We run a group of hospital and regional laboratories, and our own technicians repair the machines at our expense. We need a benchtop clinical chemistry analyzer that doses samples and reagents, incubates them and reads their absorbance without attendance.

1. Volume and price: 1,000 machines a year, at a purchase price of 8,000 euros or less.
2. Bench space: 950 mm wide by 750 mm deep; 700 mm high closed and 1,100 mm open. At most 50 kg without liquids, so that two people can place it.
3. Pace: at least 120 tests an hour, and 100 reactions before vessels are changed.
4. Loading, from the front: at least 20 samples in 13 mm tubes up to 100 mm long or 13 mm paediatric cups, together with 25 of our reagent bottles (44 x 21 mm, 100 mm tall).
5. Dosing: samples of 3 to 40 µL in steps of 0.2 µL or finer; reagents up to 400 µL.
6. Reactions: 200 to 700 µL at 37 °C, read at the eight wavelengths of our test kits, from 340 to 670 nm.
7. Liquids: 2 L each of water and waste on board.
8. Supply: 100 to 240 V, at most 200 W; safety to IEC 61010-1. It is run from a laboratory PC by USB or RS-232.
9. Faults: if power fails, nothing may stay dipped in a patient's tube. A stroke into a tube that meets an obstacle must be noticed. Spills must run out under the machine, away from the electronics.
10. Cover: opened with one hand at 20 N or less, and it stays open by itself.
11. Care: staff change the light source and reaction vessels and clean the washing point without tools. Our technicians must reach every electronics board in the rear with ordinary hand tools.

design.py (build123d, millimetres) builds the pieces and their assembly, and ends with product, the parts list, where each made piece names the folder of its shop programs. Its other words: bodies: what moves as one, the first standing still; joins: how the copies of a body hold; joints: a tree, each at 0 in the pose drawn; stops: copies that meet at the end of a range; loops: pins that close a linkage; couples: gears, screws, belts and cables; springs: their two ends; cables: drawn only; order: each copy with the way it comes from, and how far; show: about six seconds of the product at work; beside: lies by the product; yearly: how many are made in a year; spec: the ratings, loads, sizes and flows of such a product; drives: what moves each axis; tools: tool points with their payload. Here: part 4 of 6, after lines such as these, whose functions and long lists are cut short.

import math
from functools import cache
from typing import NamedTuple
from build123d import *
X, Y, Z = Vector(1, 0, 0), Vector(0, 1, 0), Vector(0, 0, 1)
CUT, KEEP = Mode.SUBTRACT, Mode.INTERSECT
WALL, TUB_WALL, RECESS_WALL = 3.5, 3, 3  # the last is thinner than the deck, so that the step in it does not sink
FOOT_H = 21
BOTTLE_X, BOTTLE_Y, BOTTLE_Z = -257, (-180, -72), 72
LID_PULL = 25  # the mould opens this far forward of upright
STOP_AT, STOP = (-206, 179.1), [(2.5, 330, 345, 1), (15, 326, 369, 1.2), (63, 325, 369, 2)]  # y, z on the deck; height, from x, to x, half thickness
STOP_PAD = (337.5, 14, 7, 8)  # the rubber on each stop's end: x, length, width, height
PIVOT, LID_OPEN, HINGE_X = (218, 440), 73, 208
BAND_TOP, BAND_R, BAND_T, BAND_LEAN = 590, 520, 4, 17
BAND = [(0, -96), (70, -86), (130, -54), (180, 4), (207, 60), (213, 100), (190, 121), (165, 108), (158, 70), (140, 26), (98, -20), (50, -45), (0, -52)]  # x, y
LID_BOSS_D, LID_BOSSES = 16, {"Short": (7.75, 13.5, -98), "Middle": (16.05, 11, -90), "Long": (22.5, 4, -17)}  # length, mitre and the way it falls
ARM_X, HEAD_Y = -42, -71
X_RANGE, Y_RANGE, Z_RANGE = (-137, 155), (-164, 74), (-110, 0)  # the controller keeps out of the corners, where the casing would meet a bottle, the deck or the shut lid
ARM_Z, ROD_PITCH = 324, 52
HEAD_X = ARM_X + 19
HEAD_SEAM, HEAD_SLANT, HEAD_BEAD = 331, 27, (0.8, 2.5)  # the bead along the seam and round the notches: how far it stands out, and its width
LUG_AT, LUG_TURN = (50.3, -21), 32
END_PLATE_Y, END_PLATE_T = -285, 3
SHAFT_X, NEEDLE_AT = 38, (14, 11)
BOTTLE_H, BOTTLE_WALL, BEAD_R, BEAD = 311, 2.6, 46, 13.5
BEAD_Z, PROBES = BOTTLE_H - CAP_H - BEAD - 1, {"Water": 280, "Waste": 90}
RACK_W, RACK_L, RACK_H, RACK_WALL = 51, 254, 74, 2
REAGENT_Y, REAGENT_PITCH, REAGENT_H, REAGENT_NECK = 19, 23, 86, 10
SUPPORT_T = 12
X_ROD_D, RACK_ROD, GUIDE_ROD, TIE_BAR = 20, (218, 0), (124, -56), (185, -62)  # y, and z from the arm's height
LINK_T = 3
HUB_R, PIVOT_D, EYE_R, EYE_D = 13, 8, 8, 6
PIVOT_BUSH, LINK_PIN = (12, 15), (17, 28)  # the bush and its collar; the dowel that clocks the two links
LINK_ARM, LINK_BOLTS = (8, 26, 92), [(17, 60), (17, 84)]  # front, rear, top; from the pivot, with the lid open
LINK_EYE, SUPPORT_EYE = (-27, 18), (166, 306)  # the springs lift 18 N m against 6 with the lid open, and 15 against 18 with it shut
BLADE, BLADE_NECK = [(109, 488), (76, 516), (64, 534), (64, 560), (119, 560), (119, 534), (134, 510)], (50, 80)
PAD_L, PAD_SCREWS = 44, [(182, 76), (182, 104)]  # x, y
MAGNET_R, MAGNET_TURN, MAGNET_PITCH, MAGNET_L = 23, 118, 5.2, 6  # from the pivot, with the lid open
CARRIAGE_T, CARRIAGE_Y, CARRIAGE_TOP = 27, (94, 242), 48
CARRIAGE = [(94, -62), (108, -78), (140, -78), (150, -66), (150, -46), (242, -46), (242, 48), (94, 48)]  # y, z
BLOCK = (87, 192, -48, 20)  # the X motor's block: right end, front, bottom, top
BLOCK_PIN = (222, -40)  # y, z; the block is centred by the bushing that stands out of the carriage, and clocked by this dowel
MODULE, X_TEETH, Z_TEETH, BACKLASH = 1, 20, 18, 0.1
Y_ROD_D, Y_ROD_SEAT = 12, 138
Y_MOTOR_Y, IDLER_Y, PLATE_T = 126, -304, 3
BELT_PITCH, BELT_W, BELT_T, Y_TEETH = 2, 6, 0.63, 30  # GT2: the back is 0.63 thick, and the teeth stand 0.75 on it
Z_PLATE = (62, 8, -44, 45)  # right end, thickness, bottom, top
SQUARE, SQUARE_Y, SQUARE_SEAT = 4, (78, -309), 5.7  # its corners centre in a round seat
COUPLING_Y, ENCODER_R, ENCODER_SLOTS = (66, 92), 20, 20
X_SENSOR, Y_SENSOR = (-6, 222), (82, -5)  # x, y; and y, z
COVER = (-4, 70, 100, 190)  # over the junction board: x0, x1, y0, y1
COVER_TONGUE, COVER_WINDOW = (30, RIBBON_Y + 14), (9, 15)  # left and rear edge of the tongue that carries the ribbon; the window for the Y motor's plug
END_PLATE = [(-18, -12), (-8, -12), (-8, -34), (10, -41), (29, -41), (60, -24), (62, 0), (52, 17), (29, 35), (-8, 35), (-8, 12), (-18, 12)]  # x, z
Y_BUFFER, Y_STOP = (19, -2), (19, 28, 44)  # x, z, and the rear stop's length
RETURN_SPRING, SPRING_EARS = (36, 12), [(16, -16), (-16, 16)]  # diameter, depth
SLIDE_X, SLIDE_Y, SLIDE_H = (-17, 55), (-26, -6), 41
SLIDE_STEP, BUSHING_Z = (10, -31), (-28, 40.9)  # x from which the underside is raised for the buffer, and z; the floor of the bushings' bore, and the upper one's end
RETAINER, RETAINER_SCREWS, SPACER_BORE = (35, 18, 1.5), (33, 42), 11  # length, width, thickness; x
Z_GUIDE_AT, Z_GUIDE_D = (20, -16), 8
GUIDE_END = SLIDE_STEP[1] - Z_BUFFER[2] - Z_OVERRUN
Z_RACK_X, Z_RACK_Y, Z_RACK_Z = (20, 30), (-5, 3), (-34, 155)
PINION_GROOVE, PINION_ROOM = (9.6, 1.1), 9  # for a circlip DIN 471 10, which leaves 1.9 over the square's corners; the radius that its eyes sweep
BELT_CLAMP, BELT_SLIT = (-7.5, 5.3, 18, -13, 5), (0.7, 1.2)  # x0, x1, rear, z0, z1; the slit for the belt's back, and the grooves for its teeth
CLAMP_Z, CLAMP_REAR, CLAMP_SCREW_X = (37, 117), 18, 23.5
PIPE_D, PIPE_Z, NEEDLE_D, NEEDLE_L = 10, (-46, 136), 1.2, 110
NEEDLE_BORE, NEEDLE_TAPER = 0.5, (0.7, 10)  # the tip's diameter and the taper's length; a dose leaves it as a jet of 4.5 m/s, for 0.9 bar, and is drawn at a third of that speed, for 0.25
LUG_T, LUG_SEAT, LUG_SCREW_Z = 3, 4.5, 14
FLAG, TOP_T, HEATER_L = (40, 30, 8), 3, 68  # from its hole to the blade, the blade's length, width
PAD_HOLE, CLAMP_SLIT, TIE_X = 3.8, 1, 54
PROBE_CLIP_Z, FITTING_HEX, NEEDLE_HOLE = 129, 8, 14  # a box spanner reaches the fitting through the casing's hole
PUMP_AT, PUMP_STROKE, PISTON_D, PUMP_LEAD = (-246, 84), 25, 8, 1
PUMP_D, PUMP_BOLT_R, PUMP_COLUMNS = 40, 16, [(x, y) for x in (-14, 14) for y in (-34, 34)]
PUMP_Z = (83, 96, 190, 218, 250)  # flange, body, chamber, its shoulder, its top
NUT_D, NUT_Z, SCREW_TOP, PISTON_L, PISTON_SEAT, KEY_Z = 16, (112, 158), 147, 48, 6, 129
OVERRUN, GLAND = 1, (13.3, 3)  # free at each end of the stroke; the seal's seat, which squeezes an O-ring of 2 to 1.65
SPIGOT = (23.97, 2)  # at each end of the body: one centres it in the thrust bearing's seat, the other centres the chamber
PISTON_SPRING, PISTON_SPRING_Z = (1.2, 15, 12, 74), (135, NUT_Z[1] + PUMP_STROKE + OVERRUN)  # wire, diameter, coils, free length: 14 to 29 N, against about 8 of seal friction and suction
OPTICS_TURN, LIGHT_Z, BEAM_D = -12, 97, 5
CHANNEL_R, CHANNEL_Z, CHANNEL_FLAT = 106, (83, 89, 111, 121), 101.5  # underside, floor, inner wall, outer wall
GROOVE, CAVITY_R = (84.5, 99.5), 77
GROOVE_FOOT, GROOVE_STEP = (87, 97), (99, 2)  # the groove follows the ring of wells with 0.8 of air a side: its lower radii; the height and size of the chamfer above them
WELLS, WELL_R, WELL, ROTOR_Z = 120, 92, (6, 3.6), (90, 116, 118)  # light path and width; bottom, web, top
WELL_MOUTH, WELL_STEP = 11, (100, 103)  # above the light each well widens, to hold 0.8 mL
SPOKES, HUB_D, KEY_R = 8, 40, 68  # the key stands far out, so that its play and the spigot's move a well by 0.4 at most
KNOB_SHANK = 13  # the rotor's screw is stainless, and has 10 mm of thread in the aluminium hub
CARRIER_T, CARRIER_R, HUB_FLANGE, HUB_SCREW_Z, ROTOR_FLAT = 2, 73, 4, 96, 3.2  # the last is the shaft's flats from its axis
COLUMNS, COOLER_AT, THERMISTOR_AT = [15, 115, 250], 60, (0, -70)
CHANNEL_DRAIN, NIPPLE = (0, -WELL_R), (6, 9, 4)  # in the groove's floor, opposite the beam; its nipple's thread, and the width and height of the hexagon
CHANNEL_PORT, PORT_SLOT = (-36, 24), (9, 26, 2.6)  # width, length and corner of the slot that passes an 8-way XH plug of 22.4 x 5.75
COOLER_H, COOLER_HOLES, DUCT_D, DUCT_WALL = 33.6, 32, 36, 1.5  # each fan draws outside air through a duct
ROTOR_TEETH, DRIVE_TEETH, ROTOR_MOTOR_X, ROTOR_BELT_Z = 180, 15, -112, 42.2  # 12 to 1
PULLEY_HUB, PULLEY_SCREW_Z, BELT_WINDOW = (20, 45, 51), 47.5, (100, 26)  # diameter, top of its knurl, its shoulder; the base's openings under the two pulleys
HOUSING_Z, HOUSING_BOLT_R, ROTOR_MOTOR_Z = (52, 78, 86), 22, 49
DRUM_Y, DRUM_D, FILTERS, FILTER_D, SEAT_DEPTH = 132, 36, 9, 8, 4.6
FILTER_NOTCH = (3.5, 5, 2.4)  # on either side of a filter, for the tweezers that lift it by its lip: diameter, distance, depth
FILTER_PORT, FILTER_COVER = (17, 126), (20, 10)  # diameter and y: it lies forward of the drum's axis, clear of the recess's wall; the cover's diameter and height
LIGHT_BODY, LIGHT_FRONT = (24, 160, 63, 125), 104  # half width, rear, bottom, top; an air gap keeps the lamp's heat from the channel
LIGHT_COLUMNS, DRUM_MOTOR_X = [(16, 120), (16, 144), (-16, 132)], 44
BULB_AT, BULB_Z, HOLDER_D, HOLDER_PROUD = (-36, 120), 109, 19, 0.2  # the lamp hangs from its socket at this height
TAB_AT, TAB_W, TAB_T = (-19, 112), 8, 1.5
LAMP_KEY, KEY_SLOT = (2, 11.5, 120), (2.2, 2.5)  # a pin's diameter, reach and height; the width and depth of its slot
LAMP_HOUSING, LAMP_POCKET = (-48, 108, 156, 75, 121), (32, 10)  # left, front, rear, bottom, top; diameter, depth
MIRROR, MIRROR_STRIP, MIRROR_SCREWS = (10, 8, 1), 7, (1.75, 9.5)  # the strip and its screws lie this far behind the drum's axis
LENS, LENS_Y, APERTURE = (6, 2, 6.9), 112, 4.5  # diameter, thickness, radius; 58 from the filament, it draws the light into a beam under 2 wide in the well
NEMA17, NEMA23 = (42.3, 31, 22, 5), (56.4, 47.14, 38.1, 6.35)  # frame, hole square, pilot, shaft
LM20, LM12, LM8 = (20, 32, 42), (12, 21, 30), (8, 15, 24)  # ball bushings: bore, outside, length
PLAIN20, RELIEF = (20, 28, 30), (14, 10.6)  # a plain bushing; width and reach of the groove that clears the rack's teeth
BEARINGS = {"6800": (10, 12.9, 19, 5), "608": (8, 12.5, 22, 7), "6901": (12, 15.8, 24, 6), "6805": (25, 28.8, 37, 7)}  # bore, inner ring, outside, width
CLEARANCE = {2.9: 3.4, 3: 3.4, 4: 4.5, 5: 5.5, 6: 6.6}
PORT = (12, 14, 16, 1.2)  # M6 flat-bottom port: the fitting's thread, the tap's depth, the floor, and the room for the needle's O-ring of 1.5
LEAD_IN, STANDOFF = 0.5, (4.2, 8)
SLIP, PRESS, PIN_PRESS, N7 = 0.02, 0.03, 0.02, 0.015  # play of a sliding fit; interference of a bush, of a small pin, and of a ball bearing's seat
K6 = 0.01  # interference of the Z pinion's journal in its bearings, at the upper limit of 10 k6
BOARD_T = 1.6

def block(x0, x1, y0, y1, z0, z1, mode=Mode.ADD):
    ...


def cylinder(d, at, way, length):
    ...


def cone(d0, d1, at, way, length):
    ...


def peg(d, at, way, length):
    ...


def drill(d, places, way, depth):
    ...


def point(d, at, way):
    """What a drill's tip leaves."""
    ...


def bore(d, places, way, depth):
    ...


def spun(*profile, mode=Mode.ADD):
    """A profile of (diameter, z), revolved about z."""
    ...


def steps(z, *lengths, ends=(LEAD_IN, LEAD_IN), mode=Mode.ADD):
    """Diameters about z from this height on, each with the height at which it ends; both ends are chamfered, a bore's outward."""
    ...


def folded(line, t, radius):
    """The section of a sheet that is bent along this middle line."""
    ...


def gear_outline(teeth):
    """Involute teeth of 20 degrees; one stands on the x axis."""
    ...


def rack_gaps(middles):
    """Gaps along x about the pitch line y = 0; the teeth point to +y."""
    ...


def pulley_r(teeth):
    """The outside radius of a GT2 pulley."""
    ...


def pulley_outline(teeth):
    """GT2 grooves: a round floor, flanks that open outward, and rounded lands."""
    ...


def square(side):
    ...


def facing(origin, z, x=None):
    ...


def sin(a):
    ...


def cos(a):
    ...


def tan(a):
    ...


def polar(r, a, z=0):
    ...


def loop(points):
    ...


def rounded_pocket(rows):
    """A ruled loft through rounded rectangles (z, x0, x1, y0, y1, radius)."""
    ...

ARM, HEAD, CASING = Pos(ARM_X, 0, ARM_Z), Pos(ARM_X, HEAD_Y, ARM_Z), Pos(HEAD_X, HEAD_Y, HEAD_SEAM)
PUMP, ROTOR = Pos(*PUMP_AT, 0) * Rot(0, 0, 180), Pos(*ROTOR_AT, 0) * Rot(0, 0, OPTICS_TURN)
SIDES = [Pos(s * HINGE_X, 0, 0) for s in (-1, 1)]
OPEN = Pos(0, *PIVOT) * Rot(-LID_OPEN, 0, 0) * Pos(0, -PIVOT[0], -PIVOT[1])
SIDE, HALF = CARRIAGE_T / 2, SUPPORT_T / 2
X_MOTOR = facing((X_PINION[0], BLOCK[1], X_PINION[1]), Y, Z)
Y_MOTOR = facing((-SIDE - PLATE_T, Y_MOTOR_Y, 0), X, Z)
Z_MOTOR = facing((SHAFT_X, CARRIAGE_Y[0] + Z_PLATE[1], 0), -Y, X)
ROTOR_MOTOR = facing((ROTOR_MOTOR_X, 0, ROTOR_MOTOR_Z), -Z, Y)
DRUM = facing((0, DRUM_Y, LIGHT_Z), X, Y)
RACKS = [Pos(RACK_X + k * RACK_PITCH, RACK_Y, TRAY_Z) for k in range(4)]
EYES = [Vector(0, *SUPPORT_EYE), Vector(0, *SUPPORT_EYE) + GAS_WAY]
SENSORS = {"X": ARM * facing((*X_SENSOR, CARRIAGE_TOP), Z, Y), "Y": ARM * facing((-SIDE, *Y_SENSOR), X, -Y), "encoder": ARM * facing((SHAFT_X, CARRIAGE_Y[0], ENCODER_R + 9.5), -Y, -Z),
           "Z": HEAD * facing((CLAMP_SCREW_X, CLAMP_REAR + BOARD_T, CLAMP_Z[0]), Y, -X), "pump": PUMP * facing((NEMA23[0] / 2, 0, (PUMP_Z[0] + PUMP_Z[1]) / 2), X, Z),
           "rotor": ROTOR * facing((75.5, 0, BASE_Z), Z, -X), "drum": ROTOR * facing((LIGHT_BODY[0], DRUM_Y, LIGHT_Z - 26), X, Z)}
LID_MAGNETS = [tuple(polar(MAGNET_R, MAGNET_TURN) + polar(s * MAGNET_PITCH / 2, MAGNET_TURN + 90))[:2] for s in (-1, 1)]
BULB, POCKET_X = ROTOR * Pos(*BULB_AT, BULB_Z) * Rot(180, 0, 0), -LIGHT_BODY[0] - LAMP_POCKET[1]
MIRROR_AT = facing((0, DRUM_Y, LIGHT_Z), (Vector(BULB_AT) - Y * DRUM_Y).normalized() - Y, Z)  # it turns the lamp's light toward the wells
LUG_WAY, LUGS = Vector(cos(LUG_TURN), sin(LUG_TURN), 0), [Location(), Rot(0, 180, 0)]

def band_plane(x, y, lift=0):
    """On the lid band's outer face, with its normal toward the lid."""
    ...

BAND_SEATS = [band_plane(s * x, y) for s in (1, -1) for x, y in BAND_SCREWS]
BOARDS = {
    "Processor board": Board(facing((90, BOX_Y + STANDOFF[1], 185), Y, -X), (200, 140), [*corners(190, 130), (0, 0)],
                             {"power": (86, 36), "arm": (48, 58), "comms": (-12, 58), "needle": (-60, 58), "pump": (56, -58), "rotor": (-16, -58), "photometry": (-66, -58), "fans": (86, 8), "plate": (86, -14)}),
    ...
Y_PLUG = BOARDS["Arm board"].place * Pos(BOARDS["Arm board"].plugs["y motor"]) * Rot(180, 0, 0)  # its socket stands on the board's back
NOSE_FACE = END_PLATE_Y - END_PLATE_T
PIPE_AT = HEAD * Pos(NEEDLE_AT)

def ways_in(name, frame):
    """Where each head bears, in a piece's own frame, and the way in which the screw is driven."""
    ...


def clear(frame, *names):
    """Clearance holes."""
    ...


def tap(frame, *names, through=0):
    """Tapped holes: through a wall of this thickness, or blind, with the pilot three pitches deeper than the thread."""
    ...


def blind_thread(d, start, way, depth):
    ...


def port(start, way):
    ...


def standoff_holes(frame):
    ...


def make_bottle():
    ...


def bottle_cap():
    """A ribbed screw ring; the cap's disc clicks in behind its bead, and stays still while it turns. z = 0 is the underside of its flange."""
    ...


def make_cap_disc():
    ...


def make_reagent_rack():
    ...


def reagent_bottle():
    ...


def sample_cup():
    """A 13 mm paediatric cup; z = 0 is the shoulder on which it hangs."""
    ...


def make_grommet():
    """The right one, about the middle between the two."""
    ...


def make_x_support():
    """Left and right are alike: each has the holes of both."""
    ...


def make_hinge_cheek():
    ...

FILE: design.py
def make_hinge_link():
    """About the pivot, with the lid open; its rear edge stops on the support's horn."""
    front, rear, top = LINK_ARM
    with BuildPart() as link:
        with BuildSketch(Plane.YZ) as outline:
            Circle(HUB_R)
            add(SlotCenterPoint(Vector(LINK_EYE) / 2, LINK_EYE, 2 * EYE_R, mode=Mode.PRIVATE))
            Polygon((6, -10), (rear, 10), (rear, top), (front, top), (front, 30), polar(MAGNET_R + 6, MAGNET_TURN), LINK_EYE, (0, 0), align=None)
            fillet([v for v in outline.vertices() if v.Y > 9 and v.X > -20], 4)
            with Locations(*LINK_BOLTS):
                Circle(CLEARANCE[4] / 2, mode=CUT)
        extrude(amount=LINK_T / 2, both=True)
        for d, place in ((PIVOT_BUSH[0] - PRESS, (0, 0)), (4 - PIN_PRESS, LINK_PIN), (EYE_D, LINK_EYE), *((4.1, p) for p in LID_MAGNETS)):
            drill(d, [(-LINK_T, *place)], X, 2 * LINK_T)
    return link.part


def make_pivot_bush():
    """A link is pressed on each end, up to the collar; the ends stand out and run against the cheeks."""
    (d, collar), end = PIVOT_BUSH, HALF - 0.1
    with BuildPart() as bush:
        steps(-end, (d, -LINK_T / 2), (collar, LINK_T / 2), (d, end))
        steps(-end, (PIVOT_D, end), mode=CUT)
    return bush.part


def shut(u, v):
    """Where a place on the link lies when the lid is shut."""
    return PIVOT[0] + u * cos(LID_OPEN) - v * sin(LID_OPEN), PIVOT[1] + u * sin(LID_OPEN) + v * cos(LID_OPEN)


def make_right_blade():
    (front, rear, _), (root, top) = LINK_ARM, BLADE_NECK
    middle = band_plane(HINGE_X, 0, -BAND_T - LINK_T / 2)
    knee = middle.origin + middle.x_dir * ((HINGE_X - middle.origin.X) / middle.x_dir.X) - X * HINGE_X
    end = knee - middle.x_dir * PAD_L
    with BuildPart() as blade:
        extrude(Plane.XZ * folded([(0, PIVOT[1]), (0, knee.Z), (end.X, end.Z)], LINK_T, LINK_T), amount=-200)
        with BuildSketch(Plane.YZ) as outline:
            Polygon(shut(front, root), shut(rear, root), shut(rear, top), *BLADE[::-1], shut(front, top), align=None)
            fillet([v for v in outline.vertices() if 480 < v.Y < 530 and v.X < 160], 16)
        extrude(amount=60, both=True, mode=KEEP)
        fillet(blade.edges().filter_by(lambda e: e.center().X < end.X + 1 and e.length < LINK_T + 0.1), 20)
        drill(CLEARANCE[4], [(-LINK_T, *shut(*p)) for p in LINK_BOLTS], X, 2 * LINK_T)
        clear(OPEN * SIDES[1], "Pad screw")
    return blade.part


def make_left_blade():
    with BuildPart() as blade:
        add(mirror(make_right_blade(), Plane.YZ, mode=Mode.PRIVATE))
    return blade.part


def make_lid_band():
    knee, end = band_plane(BAND_R * sin(BAND_LEAN), -150).origin, band_plane(240, -150).origin
    flip = lambda p: Vector(-p.X, p.Y, p.Z)
    section = [Edge.make_line(flip(end), flip(knee)), Edge.make_three_point_arc(flip(knee), (0, -150, BAND_TOP), knee), Edge.make_line(knee, end)]
    plan = Solid.extrude(Face(loop([Vector(x, y, 500) for x, y in [*BAND, *((-x, y) for x, y in BAND[-2:0:-1])]])), Z * 120)
    with BuildPart() as band:
        for edge in section:
            for face in Face.extrude(edge, Y * 300).intersect(plan).faces():
                add(Solid.thicken(face, -BAND_T * math.copysign(1, face.normal_at().Z)))
        for seat in BAND_SEATS:
            drill(CLEARANCE[4], [seat.origin + seat.z_dir], -seat.z_dir, BAND_T + 2)
        clear(OPEN, "Pad screw")
    return band.part


def headed_pin(d, grip, groove, nose):
    with BuildPart() as pin:
        steps(-2, (d + 4, 0), (d - 0.05, grip + 0.05), (groove, grip + 0.8), (d - 0.05, grip + 1.9 + nose), ends=(0.3, nose))
    return pin.part


def make_pivot_pin():
    return headed_pin(PIVOT_D, SUPPORT_T + 2 * LINK_T, 6, 1)


def make_eye_pin():
    return headed_pin(EYE_D, 3 * LINK_T, 5, 0.6)


# ---- X carriage
def make_x_carriage():
    with BuildPart() as carriage:
        with BuildSketch(Plane.YZ) as outline:
            Polygon(*CARRIAGE, align=None)
            fillet(outline.vertices().sort_by_distance((*CARRIAGE[4], 0))[0], 8.5)
            with Locations((CARRIAGE_Y[0], 0)):
                SlotCenterToCenter(2 * (Y_MOTOR_Y + 3 - CARRIAGE_Y[0]), 25, mode=CUT)
        extrude(amount=SIDE, both=True)
        for d, place in ((LM20[1], GUIDE_ROD), (PLAIN20[1] - PRESS, RACK_ROD)):
            bore(d, [(-SIDE, *place)], X, CARRIAGE_T)
        bore(Y_ROD_D + SLIP, [(0, CARRIAGE_Y[0], s * ROD_PITCH / 2) for s in (1, -1)], Y, Y_ROD_SEAT - CARRIAGE_Y[0])
        drill(4 - PIN_PRESS, [(-SIDE, *BLOCK_PIN)], X, CARRIAGE_T)
        clear(ARM, "Block screw", "Z plate screw")
        tap(ARM, "Y rod screw", "Y plate screw", "Board cover screw")
        blind_thread(3, (*X_SENSOR, CARRIAGE_TOP), -Z, 5)
    return carriage.part


def make_x_motor_block():
    end, front, low, high = BLOCK
    with BuildPart() as part:
        block(SIDE, end, front, CARRIAGE_Y[1], low, high)
        bore(PLAIN20[1] - PRESS, [(SIDE, *RACK_ROD)], X, end - SIDE)
        bore(4.1, [(SIDE, *BLOCK_PIN)], X, 6)
        drill(26, [X_MOTOR.position], Y, CARRIAGE_Y[1] - front)
        drill(NEMA23[2] + 0.4, [X_MOTOR.position], Y, 2)
        tap(ARM, "Block screw", "X motor screw")
    return part.part


def make_rack_rod_bushing():
    """Greased. Its groove lies over the rack's teeth, so that it bears only on the rod's ground flanks."""
    (d, outside, length), (width, reach) = PLAIN20, RELIEF
    with BuildPart() as bush:
        steps(-length / 2, (outside, length / 2))
        steps(-length / 2, (d + 0.05, length / 2), mode=CUT)
        block(0, reach, -width / 2, width / 2, -length / 2, length / 2, CUT)
    return bush.part


def make_x_pinion():
    """On its motor's shaft; z = 0 is the motor's face."""
    with BuildPart() as pinion:
        steps(10, (16, 20), ends=(LEAD_IN, 0))
        extrude(Pos(0, 0, 20) * gear_outline(X_TEETH), amount=12)
        bore(NEMA23[3] + SLIP, [(0, 0, 10)], Z, 22)
        tap(ARM * X_MOTOR, "X pinion screw")
    return pinion.part


def make_y_rod():
    """z = 0 is its front end."""
    with BuildPart() as rod:
        steps(0, (Y_ROD_D, Y_ROD_SEAT - END_PLATE_Y))
        blind_thread(5, (0, 0, 0), Z, 10.6)
    return rod.part


def motor_plate_holes(frame, motor, plate, travel):
    """The pilot and screws of a size 17 motor, and the slots by which its belt is tightened."""
    drill(NEMA17[2] + 0.5, [(0, 0, 0)], Z, PLATE_T)
    clear(frame, motor)
    for start, _ in ways_in(plate, frame):
        with BuildSketch() as slot:
            with Locations((start.X, start.Y)):
                SlotCenterToCenter(travel, CLEARANCE[4], rotation=90)
        extrude(slot.sketch, amount=PLATE_T, mode=CUT)


def make_y_motor_plate():
    """In its motor's frame; the finger carries the home sensor."""
    sensor = (ARM * Y_MOTOR).inverse() * SENSORS["Y"]
    x, y = sensor.position.X, sensor.position.Y
    with BuildPart() as plate:
        with BuildSketch() as outline:
            Polygon((-22, -55), (22, -55), (22, 22), (x + 6, 22), (x + 6, y + 12), (x - 6, y + 12), (x - 6, 22), (-22, 22), align=None)
            fillet(outline.vertices(), 2)
        extrude(amount=PLATE_T)
        motor_plate_holes(ARM * Y_MOTOR, "Y motor screw", "Y plate screw", 3)
        drill(3, [(x, y, 0)], Z, PLATE_T)
    return plate.part


def make_z_motor_plate():
    end, t, low, high = Z_PLATE
    with BuildPart() as plate:
        block(SIDE, end, CARRIAGE_Y[0], CARRIAGE_Y[0] + t, low, high)
        drill(NEMA17[2] + 0.5, [Z_MOTOR.position], -Y, t)
        clear(ARM, "Z motor screw", "Y stop screw")
        tap(ARM, "Z plate screw")
        drill(3, [(ARM.inverse() * SENSORS["encoder"]).position], Y, t)
    return plate.part


def make_y_stop():
    """z = 0 is the Z motor's plate."""
    with BuildPart() as stop:
        steps(0, (8, Y_STOP[2]))
        blind_thread(4, (0, 0, 0), Z, 9.4)
    return stop.part


def make_z_coupling():
    """In its motor's frame; the square shaft's corners centre in the wider bore."""
    start, end = (Z_MOTOR.position.Y - y for y in COUPLING_Y[::-1])
    with BuildPart() as coupling:
        steps(start, (10, start + 4), (12, end))
        drill(NEMA17[3] + SLIP, [(0, 0, start)], Z, end - start)
        drill(SQUARE_SEAT, [(0, 0, end)], -Z, 12)
        tap(ARM * Z_MOTOR, "Coupling screw")
    return coupling.part


def make_encoder_disc():
    with BuildPart() as disc:
        with BuildSketch():
            Circle(ENCODER_R)
            Circle(5.05, mode=CUT)
            with PolarLocations(ENCODER_R, ENCODER_SLOTS):
                Rectangle(10, 2.4, mode=CUT)
        extrude(amount=1)
    return disc.part


def make_square_shaft():
    with BuildPart() as shaft:
        with BuildSketch():
            Rectangle(SQUARE, SQUARE)
        extrude(amount=SQUARE_Y[0] - SQUARE_Y[1])
    return shaft.part


def make_board_cover():
    (x0, x1, y0, y1), (left, rear) = COVER, COVER_TONGUE
    with BuildPart() as cover:
        extrude(Plane.XZ.offset(-y0) * folded([(x0, CARRIAGE_TOP + 0.5), (x1 - 0.5, CARRIAGE_TOP + 0.5), (x1 - 0.5, CARRIAGE_TOP - 9)], 1, 1), amount=rear - y0, dir=Y)
        block(x0, left, y1, rear, CARRIAGE_TOP, CARRIAGE_TOP + 1, CUT)
        with BuildSketch(Plane(ARM.inverse() * Y_PLUG)):
            RectangleRounded(*COVER_WINDOW, 1)
        extrude(amount=STANDOFF[1], mode=CUT)
        clear(ARM, "Board cover screw")
        standoff_holes(ARM)
    return cover.part


def make_flag():
    """It trips the X or the Z home sensor."""
    reach, blade, width = FLAG
    with BuildPart() as flag:
        extrude(Plane.XZ * folded([(-5, 0.5), (reach - 0.5, 0.5), (reach - 0.5, blade)], 1, 1), amount=width / 2, both=True)
        drill(CLEARANCE[3], [(0, 0, 0)], Z, 1)
    return flag.part


def belt_ways(y0, y1):
    drill(8, [(0, y0, s * (pulley_r(Y_TEETH) + BELT_T / 2)) for s in (1, -1)], Y, y1 - y0)


def make_end_plate():
    middle = END_PLATE_Y - END_PLATE_T / 2
    with BuildPart() as plate:
        extrude(Plane.XY * folded([(70, middle), (-15.5, middle), (-15.5, IDLER_Y - 9)], END_PLATE_T, END_PLATE_T), amount=50, both=True)
        with BuildSketch(Plane.XZ) as outline:
            Polygon(*END_PLATE, align=None)
            fillet([v for v in outline.vertices() if v.X > -10 and abs(v.Y) > 14], 4)
        extrude(amount=400, mode=KEEP)
        belt_ways(NOSE_FACE, END_PLATE_Y)
        drill(8, [(SHAFT_X, NOSE_FACE, 0)], Y, END_PLATE_T)
        clear(ARM, "End plate screw", "Spring cover screw", "Idler screw")
        tap(ARM, "Spring plate screw", through=END_PLATE_T)
    return plate.part


def make_spring_plate():
    with BuildPart() as plate:
        with BuildSketch():
            with BuildLine(mode=Mode.PRIVATE) as rim:
                for centre, r in (((0, 0), RETURN_SPRING[0] / 2), *((p, 5.5) for p in SPRING_EARS)):
                    CenterArc(centre, r, 0, 360)
            make_hull(rim.edges())
            Circle(5.5, mode=CUT)
            with Locations(*SPRING_EARS):
                Circle(CLEARANCE[3] / 2, mode=CUT)
        extrude(amount=2)
    return plate.part


# ---- Y carriage and needle
def make_y_carriage():
    """Both Z bushings slide into one H7 bore, down to its floor; the buffer sticks under that floor.
    The pinion's front bearing is pressed into an N7 seat; the rear one comes on the pinion, and slides into an H7 seat."""
    (left, right), (front, rear), (step, raised), (_, _, outside, width) = SLIDE_X, SLIDE_Y, SLIDE_STEP, BEARINGS["6800"]
    with BuildPart() as carriage:
        with BuildSketch(Plane.XZ.offset(-rear)) as outline:
            Polygon((left, -SLIDE_H), (step, -SLIDE_H), SLIDE_STEP, (right, raised), (right, SLIDE_H), (left, SLIDE_H), align=None)
            fillet(outline.vertices().sort_by_distance((*SLIDE_STEP, 0))[0], 3)
        extrude(amount=rear - front)
        bore(LM12[1], [(0, rear, s * ROD_PITCH / 2) for s in (1, -1)], -Y, rear - front)
        drill(outside - 3, [(SHAFT_X, rear, 0)], -Y, rear - front)
        for seat, y, way in ((outside, rear, -Y), (outside - N7, front, Y)):
            bore(seat, [(SHAFT_X, y, 0)], way, width)
        bore(LM8[1], [(*Z_GUIDE_AT, SLIDE_H)], -Z, SLIDE_H - BUSHING_Z[0])
        drill(Z_GUIDE_D + 1, [(*Z_GUIDE_AT, SLIDE_H)], -Z, 2 * SLIDE_H)
        belt_ways(front, rear)
        tap(HEAD, "Belt clamp screw", "Rack pad screw", "Lug screw", "Z flag screw", "Retainer screw")
    return carriage.part


def make_bushing_spacer():
    """It bears on the sleeves of the two Z bushings."""
    with BuildPart() as spacer:
        steps(BUSHING_Z[0] + LM8[2], (LM8[1] - 0.1, BUSHING_Z[1] - LM8[2]), ends=(0.3, 0.3))
        drill(SPACER_BORE, [(0, 0, BUSHING_Z[0])], Z, 2 * SLIDE_H)
    return spacer.part

def make_bushing_retainer():
    """It shuts the bushings in with 0.1 of end play, and doesn't squeeze them."""
    (length, width, t), (x, y) = RETAINER, Z_GUIDE_AT
    with BuildPart() as retainer:
        with BuildSketch(Plane.XY.offset(SLIDE_H)):
            with Locations((x + (length - width) / 2, y)):
                RectangleRounded(length, width, 3)
            with Locations(Z_GUIDE_AT):
                Circle(Z_GUIDE_D / 2 + 1, mode=CUT)
        extrude(amount=t)
        clear(HEAD, "Retainer screw")
    return retainer.part


def make_z_pinion():
    """z = 0 is the carriage's rear face, and z points to the front."""
    journal, (groove, width), seat = BEARINGS["6800"][0] + K6, PINION_GROOVE, SLIDE_Y[1] - SLIDE_Y[0] + 0.05
    with BuildPart() as pinion:
        extrude(Pos(0, 0, -8.5) * gear_outline(Z_TEETH), amount=7.5)
        steps(-1, (BEARINGS["6800"][0] + 2, 0), (journal, seat), (groove, seat + width), (journal, seat + 3), ends=(0, 0.3))
        block(-SQUARE / 2 - 0.05, SQUARE / 2 + 0.05, -SQUARE / 2 - 0.05, SQUARE / 2 + 0.05, -8.5, seat + 3, CUT)
    return pinion.part


Z_GAPS = [k * math.pi * MODULE for k in range(-4, round(-Z_RANGE[0] / math.pi) + 5)]


def make_z_rack():
    with BuildPart() as rack:
        block(*Z_RACK_X, *Z_RACK_Y, *Z_RACK_Z)
        pitch_line = Plane((Z_RACK_X[1] - MODULE, 0, 0), Z, Y)
        extrude([pitch_line * gap for gap in rack_gaps(Z_GAPS)], amount=10, both=True, mode=CUT)
        tap(HEAD, "Z rack screw")
        tap(HEAD, "Lower clamp screw", "Upper clamp screw", through=Z_RACK_Y[1] - Z_RACK_Y[0])
    return rack.part


def make_z_guide():
    with BuildPart() as guide:
        steps(GUIDE_END, (Z_GUIDE_D, Z_RACK_Z[1]))
        for z, way in ((GUIDE_END, Z), (Z_RACK_Z[1], -Z)):
            blind_thread(4, (0, 0, z), way, 8.4)
    return guide.part


def make_rack_pad():
    """It keeps the rack in mesh, and is set against it in its wide holes."""
    with BuildPart() as pad:
        block(5.5, Z_RACK_X[0] - 0.1, SLIDE_Y[1], SLIDE_Y[1] + 5, -11, 11)
        drill(PAD_HOLE, [start for start, _ in ways_in("Rack pad screw", HEAD)], -Y, 5)
    return pad.part


BELT_GROOVES = [(BELT_CLAMP[0], y + BELT_PITCH / 2, 0.2 - pulley_r(Y_TEETH)) for y in range(SLIDE_Y[1], BELT_CLAMP[2], BELT_PITCH)]


def make_belt_clamp():
    """The belt's two ends are pushed into the slit from the side, with six teeth each in its grooves; the Y flag then shuts it."""
    x0, x1, rear, z0, z1 = BELT_CLAMP
    with BuildPart() as clamp:
        block(x0, x1, SLIDE_Y[1], rear, z0, z1)
        block(x0, BELT_W / 2 + 0.3, SLIDE_Y[1], rear, -pulley_r(Y_TEETH) - BELT_SLIT[0], -pulley_r(Y_TEETH), CUT)
        drill(BELT_SLIT[1], BELT_GROOVES, X, BELT_W / 2 + 0.3 - x0)
        clear(HEAD, "Belt clamp screw")
        tap(HEAD, "Y flag screw")
    return clamp.part


def make_y_flag():
    with BuildPart() as flag:
        block(BELT_CLAMP[0] - 1, BELT_CLAMP[0], SLIDE_Y[1] + 0.2, Y_SENSOR[0] - 10 - HEAD_Y - Y_RANGE[1], Y_SENSOR[1] - 4, Y_SENSOR[1] + 4)
        block(BELT_CLAMP[0] - 1, BELT_CLAMP[0], SLIDE_Y[1] + 0.2, BELT_CLAMP[2], BELT_CLAMP[3] + 1, Y_SENSOR[1])
        clear(HEAD, "Y flag screw")
    return flag.part


def make_casing_lug():
    """The left one, about the casing's middle; the right one is the same, upside down."""
    along, level = Z.cross(LUG_WAY), LUG_AT[0] * tan(HEAD_SLANT)
    seat = Vector(-LUG_AT[0], LUG_AT[1]) + LUG_WAY * (LUG_SEAT + LUG_T / 2)
    knee = seat + along * ((SLIDE_Y[0] - LUG_T / 2 - seat.Y) / along.Y)
    low, high = level - LUG_SCREW_Z - 3.5, level + LUG_SCREW_Z + 3.5
    with BuildPart() as lug:
        extrude(Plane.XY * folded([(-24, knee.Y), knee, seat + along * 4.5], LUG_T, 1.5 * LUG_T), amount=60, both=True)
        with BuildSketch(Plane.XZ):
            Polygon((-35.5, -3), (-26, -3), (-26, 7), (-32.2, 14), (-32.2, 24), (-27, 30), (-24, 32), (-24, high), (-60, high), (-60, low), (-35.5, low), align=None)
            with Locations((HEAD_X - ARM_X - SHAFT_X, HEAD_SEAM - ARM_Z)):
                Circle(PINION_ROOM, mode=CUT)
        extrude(amount=40, mode=KEEP)
        clear(CASING, "Lug screw")
        tap(CASING, "Needle casing screw", through=LUG_T)
    return lug.part


def make_top_bracket():
    """It ties rack and guide, and the hose is tied to its tongue."""
    with BuildPart() as bracket:
        with BuildSketch(Plane.XY.offset(Z_RACK_Z[1])) as outline:
            Polygon((14.5, -21), (25.5, -21), (30, -5), (60, -5), (60, 5), (14.5, 5), align=None)
            fillet(outline.vertices(), 3)
            with Locations((TIE_X, 5), (TIE_X, -5)):
                Rectangle(3, 2, mode=CUT)
        extrude(amount=TOP_T)
        clear(HEAD, "Guide screw", "Z rack screw")
    return bracket.part


def make_pipe_clamp():
    """Its screw draws the slit shut; it also insulates the pipe, which carries the level signal."""
    x, y = NEEDLE_AT
    with BuildPart() as clamp:
        block(x - 7, Z_RACK_X[1] - 1, Z_RACK_Y[1], CLAMP_REAR, -5, 5)
        drill(PIPE_D, [(x, y, -5)], Z, 10)
        block(x, Z_RACK_X[1], y - CLAMP_SLIT / 2, y + CLAMP_SLIT / 2, -5, 5, CUT)
        drill(CLEARANCE[3], [(CLAMP_SCREW_X, CLAMP_REAR, 0)], -Y, CLAMP_REAR)
    return clamp.part


def make_heated_pipe():
    """Its bore holds the largest dose while that warms to 37 degrees."""
    with BuildPart() as pipe:
        steps(PIPE_Z[0], (PIPE_D, PIPE_Z[1]), ends=(0.3, 0.3))
        drill(2, [(0, 0, PIPE_Z[0])], Z, PIPE_Z[1] - PIPE_Z[0])
        for z, way in zip(PIPE_Z, (Z, -Z)):
            port((0, 0, z), way)
    return pipe.part


def make_needle_fitting():
    """With a hexagon for the spanner; z = 0 is the pipe's end, on which it seats while its nose squeezes the O-ring."""
    nose = PORT[2] - PORT[3]
    with BuildPart() as fitting:
        spun((0, -8), (PIPE_D - 2, -8), (PIPE_D, -7), (PIPE_D, 0), (4.6, 0), (4.6, 2), (6, 2), (6, PORT[0] - 0.7), (4.6, PORT[0]), (4.6, nose), (0, nose))
        with BuildSketch(Plane.XY.offset(-8)):
            Circle(PIPE_D)
            RegularPolygon(FITTING_HEX / 2, 6, major_radius=False, mode=CUT)
        extrude(amount=6, mode=CUT)
        drill(1.25, [(0, 0, -8)], Z, 8)
        add([cylinder(2, (0, 0, nose), -Z, nose + 2), point(2, (0, 0, -2), -Z)], mode=CUT)
    return fitting.part


def make_needle():
    tip, taper = NEEDLE_TAPER
    with BuildPart() as needle:
        spun((NEEDLE_BORE, -NEEDLE_L), (tip, -NEEDLE_L), (NEEDLE_D, taper - NEEDLE_L), (NEEDLE_D, 0), (NEEDLE_BORE, 0))
    return needle.part


# ---- Dosing pump
THRUST_Z = PUMP_Z[1] - SPIGOT[1] - BEARINGS["6901"][3]


def make_pump_flange():
    low, high = PUMP_Z[:2]
    with BuildPart() as flange:
        block(-NEMA23[0] / 2, NEMA23[0] / 2, -40, 40, low, high)
        bore(BEARINGS["6901"][2] - N7, [(0, 0, high)], -Z, high - THRUST_Z)
        drill(20, [(0, 0, low)], Z, high - low)
        drill(NEMA23[2] + 0.4, [(0, 0, low)], Z, 2)
        drill(6, [start for start, _ in ways_in("Pump body screw", PUMP)], -Z, 10)
        clear(PUMP, "Pump body screw")
        drill(4, [(x, y, low) for x, y in [*PUMP_COLUMNS, *square(NEMA23[1])]], Z, high - low)
        blind_thread(3, (PUMP.inverse() * SENSORS["pump"]).position, -X, 5)
    return flange.part


def make_lead_screw():
    """M6, greased: 1 mm a turn, so that a half step of 0.9 degrees moves the piston 2.5 micrometres."""
    with BuildPart() as part:
        steps(PUMP_Z[0] + 3, (12, PUMP_Z[1] - SPIGOT[1]), (15, NUT_Z[0] - OVERRUN), (4.6, NUT_Z[0] + 1), (6, SCREW_TOP), ends=(LEAD_IN, 0.7))
        add([cylinder(NEMA23[3] + SLIP, (0, 0, PUMP_Z[0]), Z, 23), cylinder(6.2, (0, 0, PUMP_Z[0]), Z, 24), point(6.2, (0, 0, PUMP_Z[0] + 24), Z)], mode=CUT)
        tap(PUMP, "Lead screw set screw")
    return part.part


def make_piston_support():
    low, high = NUT_Z
    with BuildPart() as part:
        steps(low, (NUT_D - 0.06, PISTON_SPRING_Z[0]), (11.5, high))
        drill(6, [(0, 0, low)], Z, 14)
        drill(6.5, [(0, 0, low + 14)], Z, high - low)
        drill(PISTON_D + 0.03, [(0, 0, high)], -Z, PISTON_SEAT)
        drill(3, [(0, 0, KEY_Z)], X, NUT_D)
    return part.part


def make_piston_spring():
    """It keeps the nut on the same flank of the thread whether the pump draws or doses, also as the thread wears."""
    (wire, outside, _, _), (low, high) = PISTON_SPRING, PISTON_SPRING_Z
    with BuildPart() as spring:
        peg(outside, (0, 0, 0), Z, high - low)
        drill(outside - 2 * wire, [(0, 0, 0)], Z, high - low)
    return spring.part


PUMP_FLAG = (3.5, NEMA23[0] / 2 + 5.5, PUMP_Z[1] + 3.5, 5)  # from x, to x, down to z, bend radius


def make_pump_flag():
    """It keeps the piston's support from turning, and trips the home sensor."""
    x0, x1, low, r = PUMP_FLAG
    with BuildPart() as flag:
        with BuildLine():
            FilletPolyline((x0, 0, KEY_Z), (x1, 0, KEY_Z), (x1, 0, low), radius=r)
        with BuildSketch(Plane((x0, 0, KEY_Z), z_dir=X)):
            Circle(1.49)
        sweep()
    return flag.part


def make_pump_body():
    low, high = PUMP_Z[1:3]
    with BuildPart() as body:
        steps(low - SPIGOT[1], (SPIGOT[0], low), (PUMP_D, high), (SPIGOT[0], high + SPIGOT[1]))
        steps(low - SPIGOT[1], (NUT_D, PISTON_SPRING_Z[1]), (PISTON_D + 0.5, high + SPIGOT[1]), ends=(LEAD_IN, 0), mode=CUT)
        with BuildSketch(Plane.YZ):
            with Locations((0, KEY_Z + PUMP_STROKE / 2)):
                SlotCenterToCenter(PUMP_STROKE + 2 * OVERRUN, 3.1, rotation=90)
        extrude(amount=PUMP_D, mode=CUT)
        drill(4, [(0, 0, low + 4.5)], Y, PUMP_D)
        tap(PUMP, "Pump body screw", "Chamber screw")
    return body.part


def make_pump_chamber():
    low, shoulder, top = PUMP_Z[2:]
    with BuildPart() as chamber:
        steps(low, (PUMP_D, shoulder), (20, top))
        steps(low, (SPIGOT[0] + 0.03, low + SPIGOT[1]), (GLAND[0], low + SPIGOT[1] + GLAND[1]), (PISTON_D + 1, low + 37), ends=(0.3, 0), mode=CUT)
        add(point(PISTON_D + 1, (0, 0, low + 37), Z), mode=CUT)
        drill(2, [(0, 0, low)], Z, top - low)
        port((0, 0, top), -Z)
        clear(PUMP, "Chamber screw")
    return chamber.part


# ---- Rotor
def make_heating_channel():
    low, floor, inner, top = CHANNEL_Z
    knee, slope = GROOVE_STEP
    inside, outside = ([(2 * foot, floor), (2 * foot, knee), (2 * (foot + s * slope), knee + slope), (2 * r, knee + slope)] for foot, r, s in zip(GROOVE_FOOT, GROOVE, (-1, 1)))
    with BuildPart() as channel:
        spun((26, low), (2 * CHANNEL_R, low), (2 * CHANNEL_R, top), (2 * GROOVE[1], top), *outside[::-1], *inside, (2 * GROOVE[0], inner), (2 * CAVITY_R, inner), (2 * CAVITY_R, floor), (26, floor))
        block(-CHANNEL_R, CHANNEL_R, CHANNEL_FLAT, CHANNEL_R, low, top, CUT)
        drill(BEAM_D, [(0, CHANNEL_R, LIGHT_Z)], -Y, CHANNEL_R - CAVITY_R + 2)
        with BuildSketch(Plane((*CHANNEL_PORT, low))):
            RectangleRounded(*PORT_SLOT)
        extrude(amount=floor - low, mode=CUT)
        drill(3.1, [(*THERMISTOR_AT, low)], Z, floor - low)
        drill(NIPPLE[0], [(*CHANNEL_DRAIN, low)], Z, floor - low)
        for a in COLUMNS:
            blind_thread(4, polar(CHANNEL_R - 3.3, a, low), Z, 7.4)
        tap(ROTOR, "Housing screw", "Photometry board screw", "Cut-out screw", through=floor - low)
        tap(ROTOR, "Channel cover screw", "Cooler screw")
    return channel.part


def make_channel_cover():
    with BuildPart() as cover:
        peg(2 * GROOVE[0] - 1, (0, 0, CHANNEL_Z[2]), Z, 1.5)
        drill(HUB_D + 2, [(0, 0, CHANNEL_Z[2])], Z, 1.5)
        clear(ROTOR, "Channel cover screw")
    return cover.part


def make_cooler_duct():
    """z = 0 is the fan's inlet; it ends just above the slots in the lower casing's floor."""
    length = CHANNEL_Z[0] - COOLER_H - FOOT_H - TUB_WALL - 1
    with BuildPart() as duct:
        with BuildSketch():
            RectangleRounded(40, 40, 3)
            with Locations(square(COOLER_HOLES)):
                Circle(CLEARANCE[3] / 2, mode=CUT)
        extrude(amount=-DUCT_WALL)
        add(cone(DUCT_D, DUCT_D - 1, (0, 0, 0), -Z, length))
        add(cone(DUCT_D - 2 * DUCT_WALL, DUCT_D - 2 * DUCT_WALL - 1, (0, 0, 0), -Z, length), mode=CUT)
    return duct.part


def make_insulation():
    low, top = CHANNEL_Z[0], CHANNEL_Z[3] - 1
    with BuildPart() as band:
        spun((2 * CHANNEL_R, low), (2 * CHANNEL_R + 28, low), (2 * CHANNEL_R + 26, top), (2 * CHANNEL_R + 1.4, top))
        add(rounded_pocket([(z, -52 - d, 64 + d, 0, 130, 2) for z, d in ((low - 1, 0), (top + 1, 1))]), mode=CUT)
        add([cone(16, 18, polar(CHANNEL_R + 16, a, low), Z, top - low) for a in range(140, 406, 29)], mode=CUT)
    return band.part


def make_bearing_housing():
    low, flange, top = HOUSING_Z
    with BuildPart() as housing:
        steps(low, (30, flange), (54, CHANNEL_Z[0]), (25.97, top))
        steps(low, (18, low + 3), (BEARINGS["608"][2] - N7, top), ends=(0, 0.3), mode=CUT)
        clear(ROTOR, "Housing screw")
    return housing.part


BEARING_GAP = (HOUSING_Z[0] + 3 + BEARINGS["608"][3], HOUSING_Z[2] - BEARINGS["608"][3])


def make_bearing_spacer():
    with BuildPart() as spacer:
        steps(BEARING_GAP[0], (21.9, BEARING_GAP[1]), ends=(0.3, 0.3))
        drill(18, [(0, 0, HOUSING_Z[0])], Z, 40)
    return spacer.part


def make_rotor_shaft():
    """It ends short of the pulley's face, so that the screw clamps pulley, inner rings and spacer against the hub."""
    low = ROTOR_BELT_Z - 3.7
    with BuildPart() as shaft:
        steps(low, (8, HOUSING_Z[2] + 14))
        block(ROTOR_FLAT, 5, -5, 5, PULLEY_SCREW_Z - 3.5, PULLEY_SCREW_Z + 3.5, CUT)
        block(ROTOR_FLAT, 5, -5, 5, HUB_SCREW_Z - 3.5, HOUSING_Z[2] + 14, CUT)
        blind_thread(4, (0, 0, low), Z, 9.4)
    return shaft.part


def make_rotor_hub():
    seat, top = ROTOR_Z[1] - CARRIER_T, ROTOR_Z[1] + 1.5
    with BuildPart() as hub:
        steps(HOUSING_Z[2], (12, HOUSING_Z[2] + 6), (20, seat - HUB_FLANGE), (HUB_D, seat), (16, top), ends=(0.3, 0.3))
        bore(8.03, [(0, 0, HOUSING_Z[2])], Z, 14)
        drill(5, [(0, 0, HOUSING_Z[2])], Z, 40)
        drill(6, [(0, 0, top)], -Z, KNOB_SHANK + 3)
        tap(ROTOR, "Rotor hub screw")
        tap(ROTOR, "Carrier screw", through=HUB_FLANGE)
    return hub.part


def make_rotor_carrier():
    """The rotor lies on it, spoke on spoke, and one spoke carries the key."""
    with BuildPart() as carrier:
        with BuildSketch(Plane.XY.offset(ROTOR_Z[1])) as outline:
            Circle(HUB_D / 2 + 4)
            with PolarLocations(CARRIER_R / 2, SPOKES):
                SlotOverall(CARRIER_R, 10)
            fillet(outline.vertices().filter_by(lambda v: math.hypot(v.X, v.Y) < HUB_D), 2)
            Circle(8.1, mode=CUT)
        extrude(amount=-CARRIER_T)
        drill(3 - PRESS, [(KEY_R, 0, ROTOR_Z[1])], -Z, CARRIER_T)
        clear(ROTOR, "Carrier screw")
    return carrier.part


def make_rotor_screw():
    top = ROTOR_Z[2]
    with BuildPart() as knob:
        steps(top - KNOB_SHANK, (6, top - 2), (4.6, top), (HUB_D, top + 13), ends=(0.7, 1))
        drill(HUB_D - 12, [(0, 0, top + 13)], -Z, 8)
    return knob.part


WELL_ROWS = [(ROTOR_Z[0] + 1.2, WELL[0] - 0.1), (WELL_STEP[0], WELL[0] + 0.1), (WELL_STEP[1], WELL_MOUTH), (ROTOR_Z[2], WELL_MOUTH + 0.4)]  # z, and a well's length there


def well_ring(wall):
    """The ring that holds the wells, this far outside them."""
    rows = [(z - wall * share, length + 2 * wall) for (z, length), share in zip(WELL_ROWS, (1, 0.5, 0.5, 0))]
    with BuildPart() as part:
        spun(*((2 * WELL_R + length, z) for z, length in rows), *((2 * WELL_R - length, z) for z, length in rows[::-1]))
    return part.part


def rotor_wells():
    rings = [Wire.make_polygon([(WELL_R + a * length / 2, b * (WELL[1] / 2 - (ROTOR_Z[2] - z) * tan(0.55)), z) for a, b in square(2)]) for z, length in WELL_ROWS]
    well = Solid.make_loft(rings, ruled=True)
    return [well.rotate(Axis.Z, 360 * k / WELLS) for k in range(WELLS)]


def rotor_windows():
    with BuildPart() as windows:
        with BuildSketch(Plane.XY.offset(ROTOR_Z[1])) as outline:
            Circle(72)
            Circle(28, mode=CUT)
            with PolarLocations(50, SPOKES):
                Rectangle(60, 12, mode=CUT)
            fillet(outline.vertices(), 3)
        extrude(amount=ROTOR_Z[2] - ROTOR_Z[1])
    return windows.part


def make_reaction_rotor():
    _, web, top = ROTOR_Z
    with BuildPart() as rotor:
        spun((16.2, web), (2 * WELL_R, web), (2 * WELL_R, top), (16.2, top))
        add(well_ring(1.2))
        add(rotor_wells(), mode=CUT)
        add(rotor_windows(), mode=CUT)
        with BuildSketch(Plane((KEY_R, 0, web))):
            SlotCenterToCenter(1.5, 3.2)
        extrude(amount=top - web, mode=CUT)
    return rotor.part


def make_pulley_hub():
    """The pulley is moulded over its knurl; its set screw bears on the shaft's flat."""
    low, (d, _, shoulder) = ROTOR_BELT_Z - 4.2, PULLEY_HUB
    with BuildPart() as hub:
        steps(low, (d, shoulder), (12, HOUSING_Z[0] + 3), ends=(0, 0.3))
        bore(8 + SLIP, [(0, 0, HOUSING_Z[0] + 3)], -Z, HOUSING_Z[0] + 3 - low)
        tap(ROTOR, "Pulley hub screw")
    return hub.part


def make_rotor_pulley():
    """Its tab trips the home sensor."""
    low, r, (hub, top, _) = ROTOR_BELT_Z - 4.2, pulley_r(ROTOR_TEETH), PULLEY_HUB
    with BuildPart() as wheel:
        extrude(Pos(0, 0, low + 1) * pulley_outline(ROTOR_TEETH), amount=BELT_W + 0.8)
        peg(2 * r + 3, (0, 0, low), Z, 1)
        block(r, r + 8.5, -2, 2, low, low + 1)
        add(cone(2 * r - 6.4, 2 * r - 6, (0, 0, low + 2.5), Z, 6), mode=CUT)
        add(cone(hub + 6, hub + 5.6, (0, 0, low), Z, top - low))
        add([rounded_pocket([(z, 5, r - 2, -t, t, 0.4) for z, t in ((low + 1, 0.85), (top, 0.7))]).rotate(Axis.Z, 60 * k) for k in range(6)])
        drill(hub, [(0, 0, low)], Z, top - low)
    return wheel.part


def make_rotor_motor_plate():
    with BuildPart() as plate:
        with BuildSketch():
            RectangleRounded(72, 44, 4)
        extrude(amount=PLATE_T)
        motor_plate_holes(ROTOR * ROTOR_MOTOR, "Rotor motor screw", "Rotor plate screw", 6)
    return plate.part


def make_lighting_body():
    half, rear, low, top = LIGHT_BODY
    with BuildPart() as body:
        block(-half, half, LIGHT_FRONT, rear, low, top)
        bore(BEARINGS["6805"][2] - N7, [(-half, DRUM_Y, LIGHT_Z)], X, 2 * half)
        drill(APERTURE, [(0, LIGHT_FRONT, LIGHT_Z)], Y, DRUM_Y - LIGHT_FRONT)
        bore(LENS[0] + 0.1, [(0, LIGHT_FRONT, LIGHT_Z)], Y, LENS_Y - LIGHT_FRONT)
        bore(FILTER_PORT[0], [(0, FILTER_PORT[1], top)], -Z, top - LIGHT_Z)
        for x, y in LIGHT_COLUMNS:
            blind_thread(4, (x, y, low), Z, 7.4)
        blind_thread(3, (*TAB_AT, top), -Z, 5.5)
        tap(ROTOR, "Drum motor screw", "Lamp housing screw", "Sensor screw")
    return body.part


FILTER_SEATS = [Rot(0, 0, 180 + 360 * k / FILTERS) * facing((DRUM_D / 2 - SEAT_DEPTH, 0, 0), X, Z) for k in range(FILTERS)]


def make_filter_drum():
    """The mirror stands inside it; z = 0 is the light's plane."""
    half, (notch, beside, depth) = LIGHT_BODY[0], FILTER_NOTCH
    floors = [(s * beside, 0, SEAT_DEPTH - depth) for s in (1, -1)]
    with BuildPart() as drum:
        steps(0.5 - half, (25, 7.5 - half), (28, 8.5 - half), (DRUM_D, 16), (18, half + 5), (16, DRUM_MOTOR_X - 3))
        drill(20, [(0, 0, -half)], Z, half + 13)
        drill(NEMA23[3] + SLIP, [(0, 0, 0)], Z, DRUM_MOTOR_X)
        for seat in FILTER_SEATS:
            add([hole.moved(seat) for hole in (cylinder(FILTER_D, (0, 0, 0), Z, 6), point(FILTER_D, (0, 0, 0), -Z), cylinder(BEAM_D, (0, 0, 0), -Z, 6))], mode=CUT)
            add([hole.moved(seat) for p in floors for hole in (cylinder(notch, p, Z, depth + 1), point(notch, p, -Z))], mode=CUT)
        tap(ROTOR * DRUM, "Drum screw")
    return drum.part


def make_drum_disc():
    with BuildPart() as disc:
        with BuildSketch():
            Circle(15.5)
            Circle(8.05, mode=CUT)
            with Locations((0, -15.5)):
                Rectangle(2, 9, mode=CUT)
        extrude(amount=1)
    return disc.part


def make_lamp_housing():
    left, front, rear, low, top = LAMP_HOUSING
    with BuildPart() as housing:
        block(left, -LIGHT_BODY[0], front, rear, low, top)
        drill(LAMP_POCKET[0], [(POCKET_X, DRUM_Y, LIGHT_Z)], X, LAMP_POCKET[1])
        bore(HOLDER_D, [(*BULB_AT, top)], -Z, top - BULB_Z)
        drill(12, [(*BULB_AT, top)], -Z, top - BULB_Z + 24.5)
        with BuildSketch(Plane((*BULB_AT, top))):
            SlotCenterPoint((0, LAMP_KEY[1] / 2), (0, LAMP_KEY[1]), KEY_SLOT[0])
        extrude(amount=-KEY_SLOT[1], mode=CUT)
        clear(ROTOR, "Lamp housing screw")
        tap(ROTOR, "Mirror screw")
    return housing.part


def make_lamp_holder():
    """The socket is cemented into it, and its key keeps the filament toward the mirror; z = 0 is the shoulder on which it stands."""
    shoulder = LIGHT_BODY[3] + HOLDER_PROUD - BULB_Z
    with BuildPart() as holder:
        steps(0, (HOLDER_D - 0.06, shoulder), (13, shoulder + 8), ends=(0.3, LEAD_IN))
        steps(0, (16.5, 9), (9, shoulder + 8), ends=(0, 0), mode=CUT)
        drill(LAMP_KEY[0] - PIN_PRESS, [(0, 0, LAMP_KEY[2] - BULB_Z)], Y, HOLDER_D)
    return holder.part


def make_lamp_tab():
    """A strap that swings over the holder's shoulder; its thumb screw clamps it there."""
    with BuildPart() as tab:
        with BuildSketch():
            SlotCenterPoint((TAB_W / 2, 0), (TAB_W, 0), TAB_W)
            Circle(CLEARANCE[3] / 2, mode=CUT)
        extrude(amount=TAB_T)
    return tab.part


def make_mirror_bracket():
    glass, strip = Plane(MIRROR_AT), DRUM_Y + MIRROR_STRIP
    middle, along = glass.origin - glass.z_dir * (MIRROR[2] + 0.5), Z.cross(glass.z_dir)
    knee, end = middle + along * ((strip - middle.Y) / along.Y), middle + along * (MIRROR[0] / 2 + 1)
    foot, top = DRUM_Y - 1.5, MIRROR_SCREWS[1] + 3.3
    with BuildPart() as bracket:
        extrude(Plane.XY.offset(LIGHT_Z) * folded([(POCKET_X + 0.5, foot), (POCKET_X + 0.5, strip), (knee.X, knee.Y), (end.X, end.Y)], 1, 1), amount=5, both=True)
        block(POCKET_X, POCKET_X + 1, foot, strip - 2, LIGHT_Z - top, LIGHT_Z + top)
        clear(ROTOR, "Mirror screw")
    return bracket.part


def make_filter_cover():
    """A plug that its O-ring holds; finger and thumb take it under its head. z = 0 is the lighting body's top."""
    (port_d, _), (d, high) = FILTER_PORT, FILTER_COVER
    with BuildPart() as plug:
        steps(-5, (port_d - 0.1, -3.5), (port_d - 2.4, -1.5), (port_d - 0.1, 0), (d, 1.5), (d - 6, high - 3.5), (d, high))
    return plug.part


# ---- Boards, bare
def board(name, more_holes=()):
    with BuildPart() as part:
        with BuildSketch():
            RectangleRounded(*BOARDS[name].size, 2)
            with Locations(*BOARDS[name].holes, *more_holes):
                Circle(1.6, mode=CUT)
        extrude(amount=BOARD_T)
    return part.part


def make_processor_board():
    return board("Processor board")


def make_power_board():
    return board("Power board")


def make_communications_board():
    sockets = (BOARDS["Communications board"].plugs[plug] for plug in ("main", "auxiliary"))
    return board("Communications board", [(x + s * 12.5, y) for x, y in sockets for s in (-1, 1)])  # D-sub 9: posts 25 apart


def make_arm_board():
    return board("Arm board")


def make_pump_board():
    return board("Pump board")


def make_rotor_board():
    return board("Rotor board")


def make_needle_board():
    return board("Needle board")


def make_photometry_board():
    return board("Photometry board")


LINKS = [side * Pos(s * LINK_T, *PIVOT) for side in SIDES for s in (-1, 1)]
NOSE_UNIT = ARM * facing((SHAFT_X, NOSE_FACE, 0), -Y, X)
Z_PINION = HEAD * facing((SHAFT_X, SLIDE_Y[1], 0), -Y, X)
X_BUSHINGS = [ARM * facing((x, *RACK_ROD), X, -Z) for x in (PLAIN20[2] / 2 - SIDE, BLOCK[0] - PLAIN20[2] / 2)]
Y_BUSHINGS = [HEAD * facing((0, sum(SLIDE_Y) / 2, s * ROD_PITCH / 2), Y, Z * s) for s in (1, -1)]
ROTOR_BEARINGS = [ROTOR * Pos(0, 0, z) for z in (HOUSING_Z[0] + 3, HOUSING_Z[2] - BEARINGS["608"][3])]
STUDS = [facing((BOTTLE_X, y - BEAD_R, BOTTLE_Z + BEAD_Z), -Y) for y in BOTTLE_Y]

REAGENTS = [RACKS[3] * Pos(0, REAGENT_Y + k * REAGENT_PITCH, RACK_WALL) for k in range(10)]
BOSS_SEATS = [[OPEN * Location(BAND_SEATS[k + 3 * left]) * Rot(0, 0, 180 - turn if left else turn) for left in (0, 1)] for k, (_, _, turn) in enumerate(LID_BOSSES.values())]
LID_PADS = [OPEN * Pos(s * STOP_PAD[0], *STOP_AT) * Rot(LID_PULL, 0, 0) for s in (-1, 1)]
PORTS = [PIPE_AT * Pos(0, 0, PIPE_Z[1]), PUMP * Pos(0, 0, PUMP_Z[4]), PIPE_AT * Pos(0, 0, PIPE_Z[0]) * Rot(180, 0, 0)]
EYE_PINS = [side * facing(eye + X * s * -1.5 * LINK_T, X * s, Y) for eye in EYES for side, s in zip(SIDES, (1, 1))]
PIVOT_PINS = [side * facing((s * -(HALF + LINK_T), *PIVOT), X * s, Y) for side, s in zip(SIDES, (-1, 1))]

if __name__ == "__main__":
    support, cheek, link, eye_pin, pivot_pin, flag = make_x_support(), make_hinge_cheek(), make_hinge_link(), make_eye_pin(), make_pivot_pin(), make_flag()
    y_rod, lug, pipe_clamp, grommet, bottle, cap = make_y_rod(), make_casing_lug(), make_pipe_clamp(), make_grommet(), make_bottle(), bottle_cap()
    disc, reagent_rack, reagent, cup = make_cap_disc(), make_reagent_rack(), reagent_bottle(), sample_cup()
    duct, rack_bushing, pivot_bush = make_cooler_duct(), make_rack_rod_bushing(), make_pivot_bush()
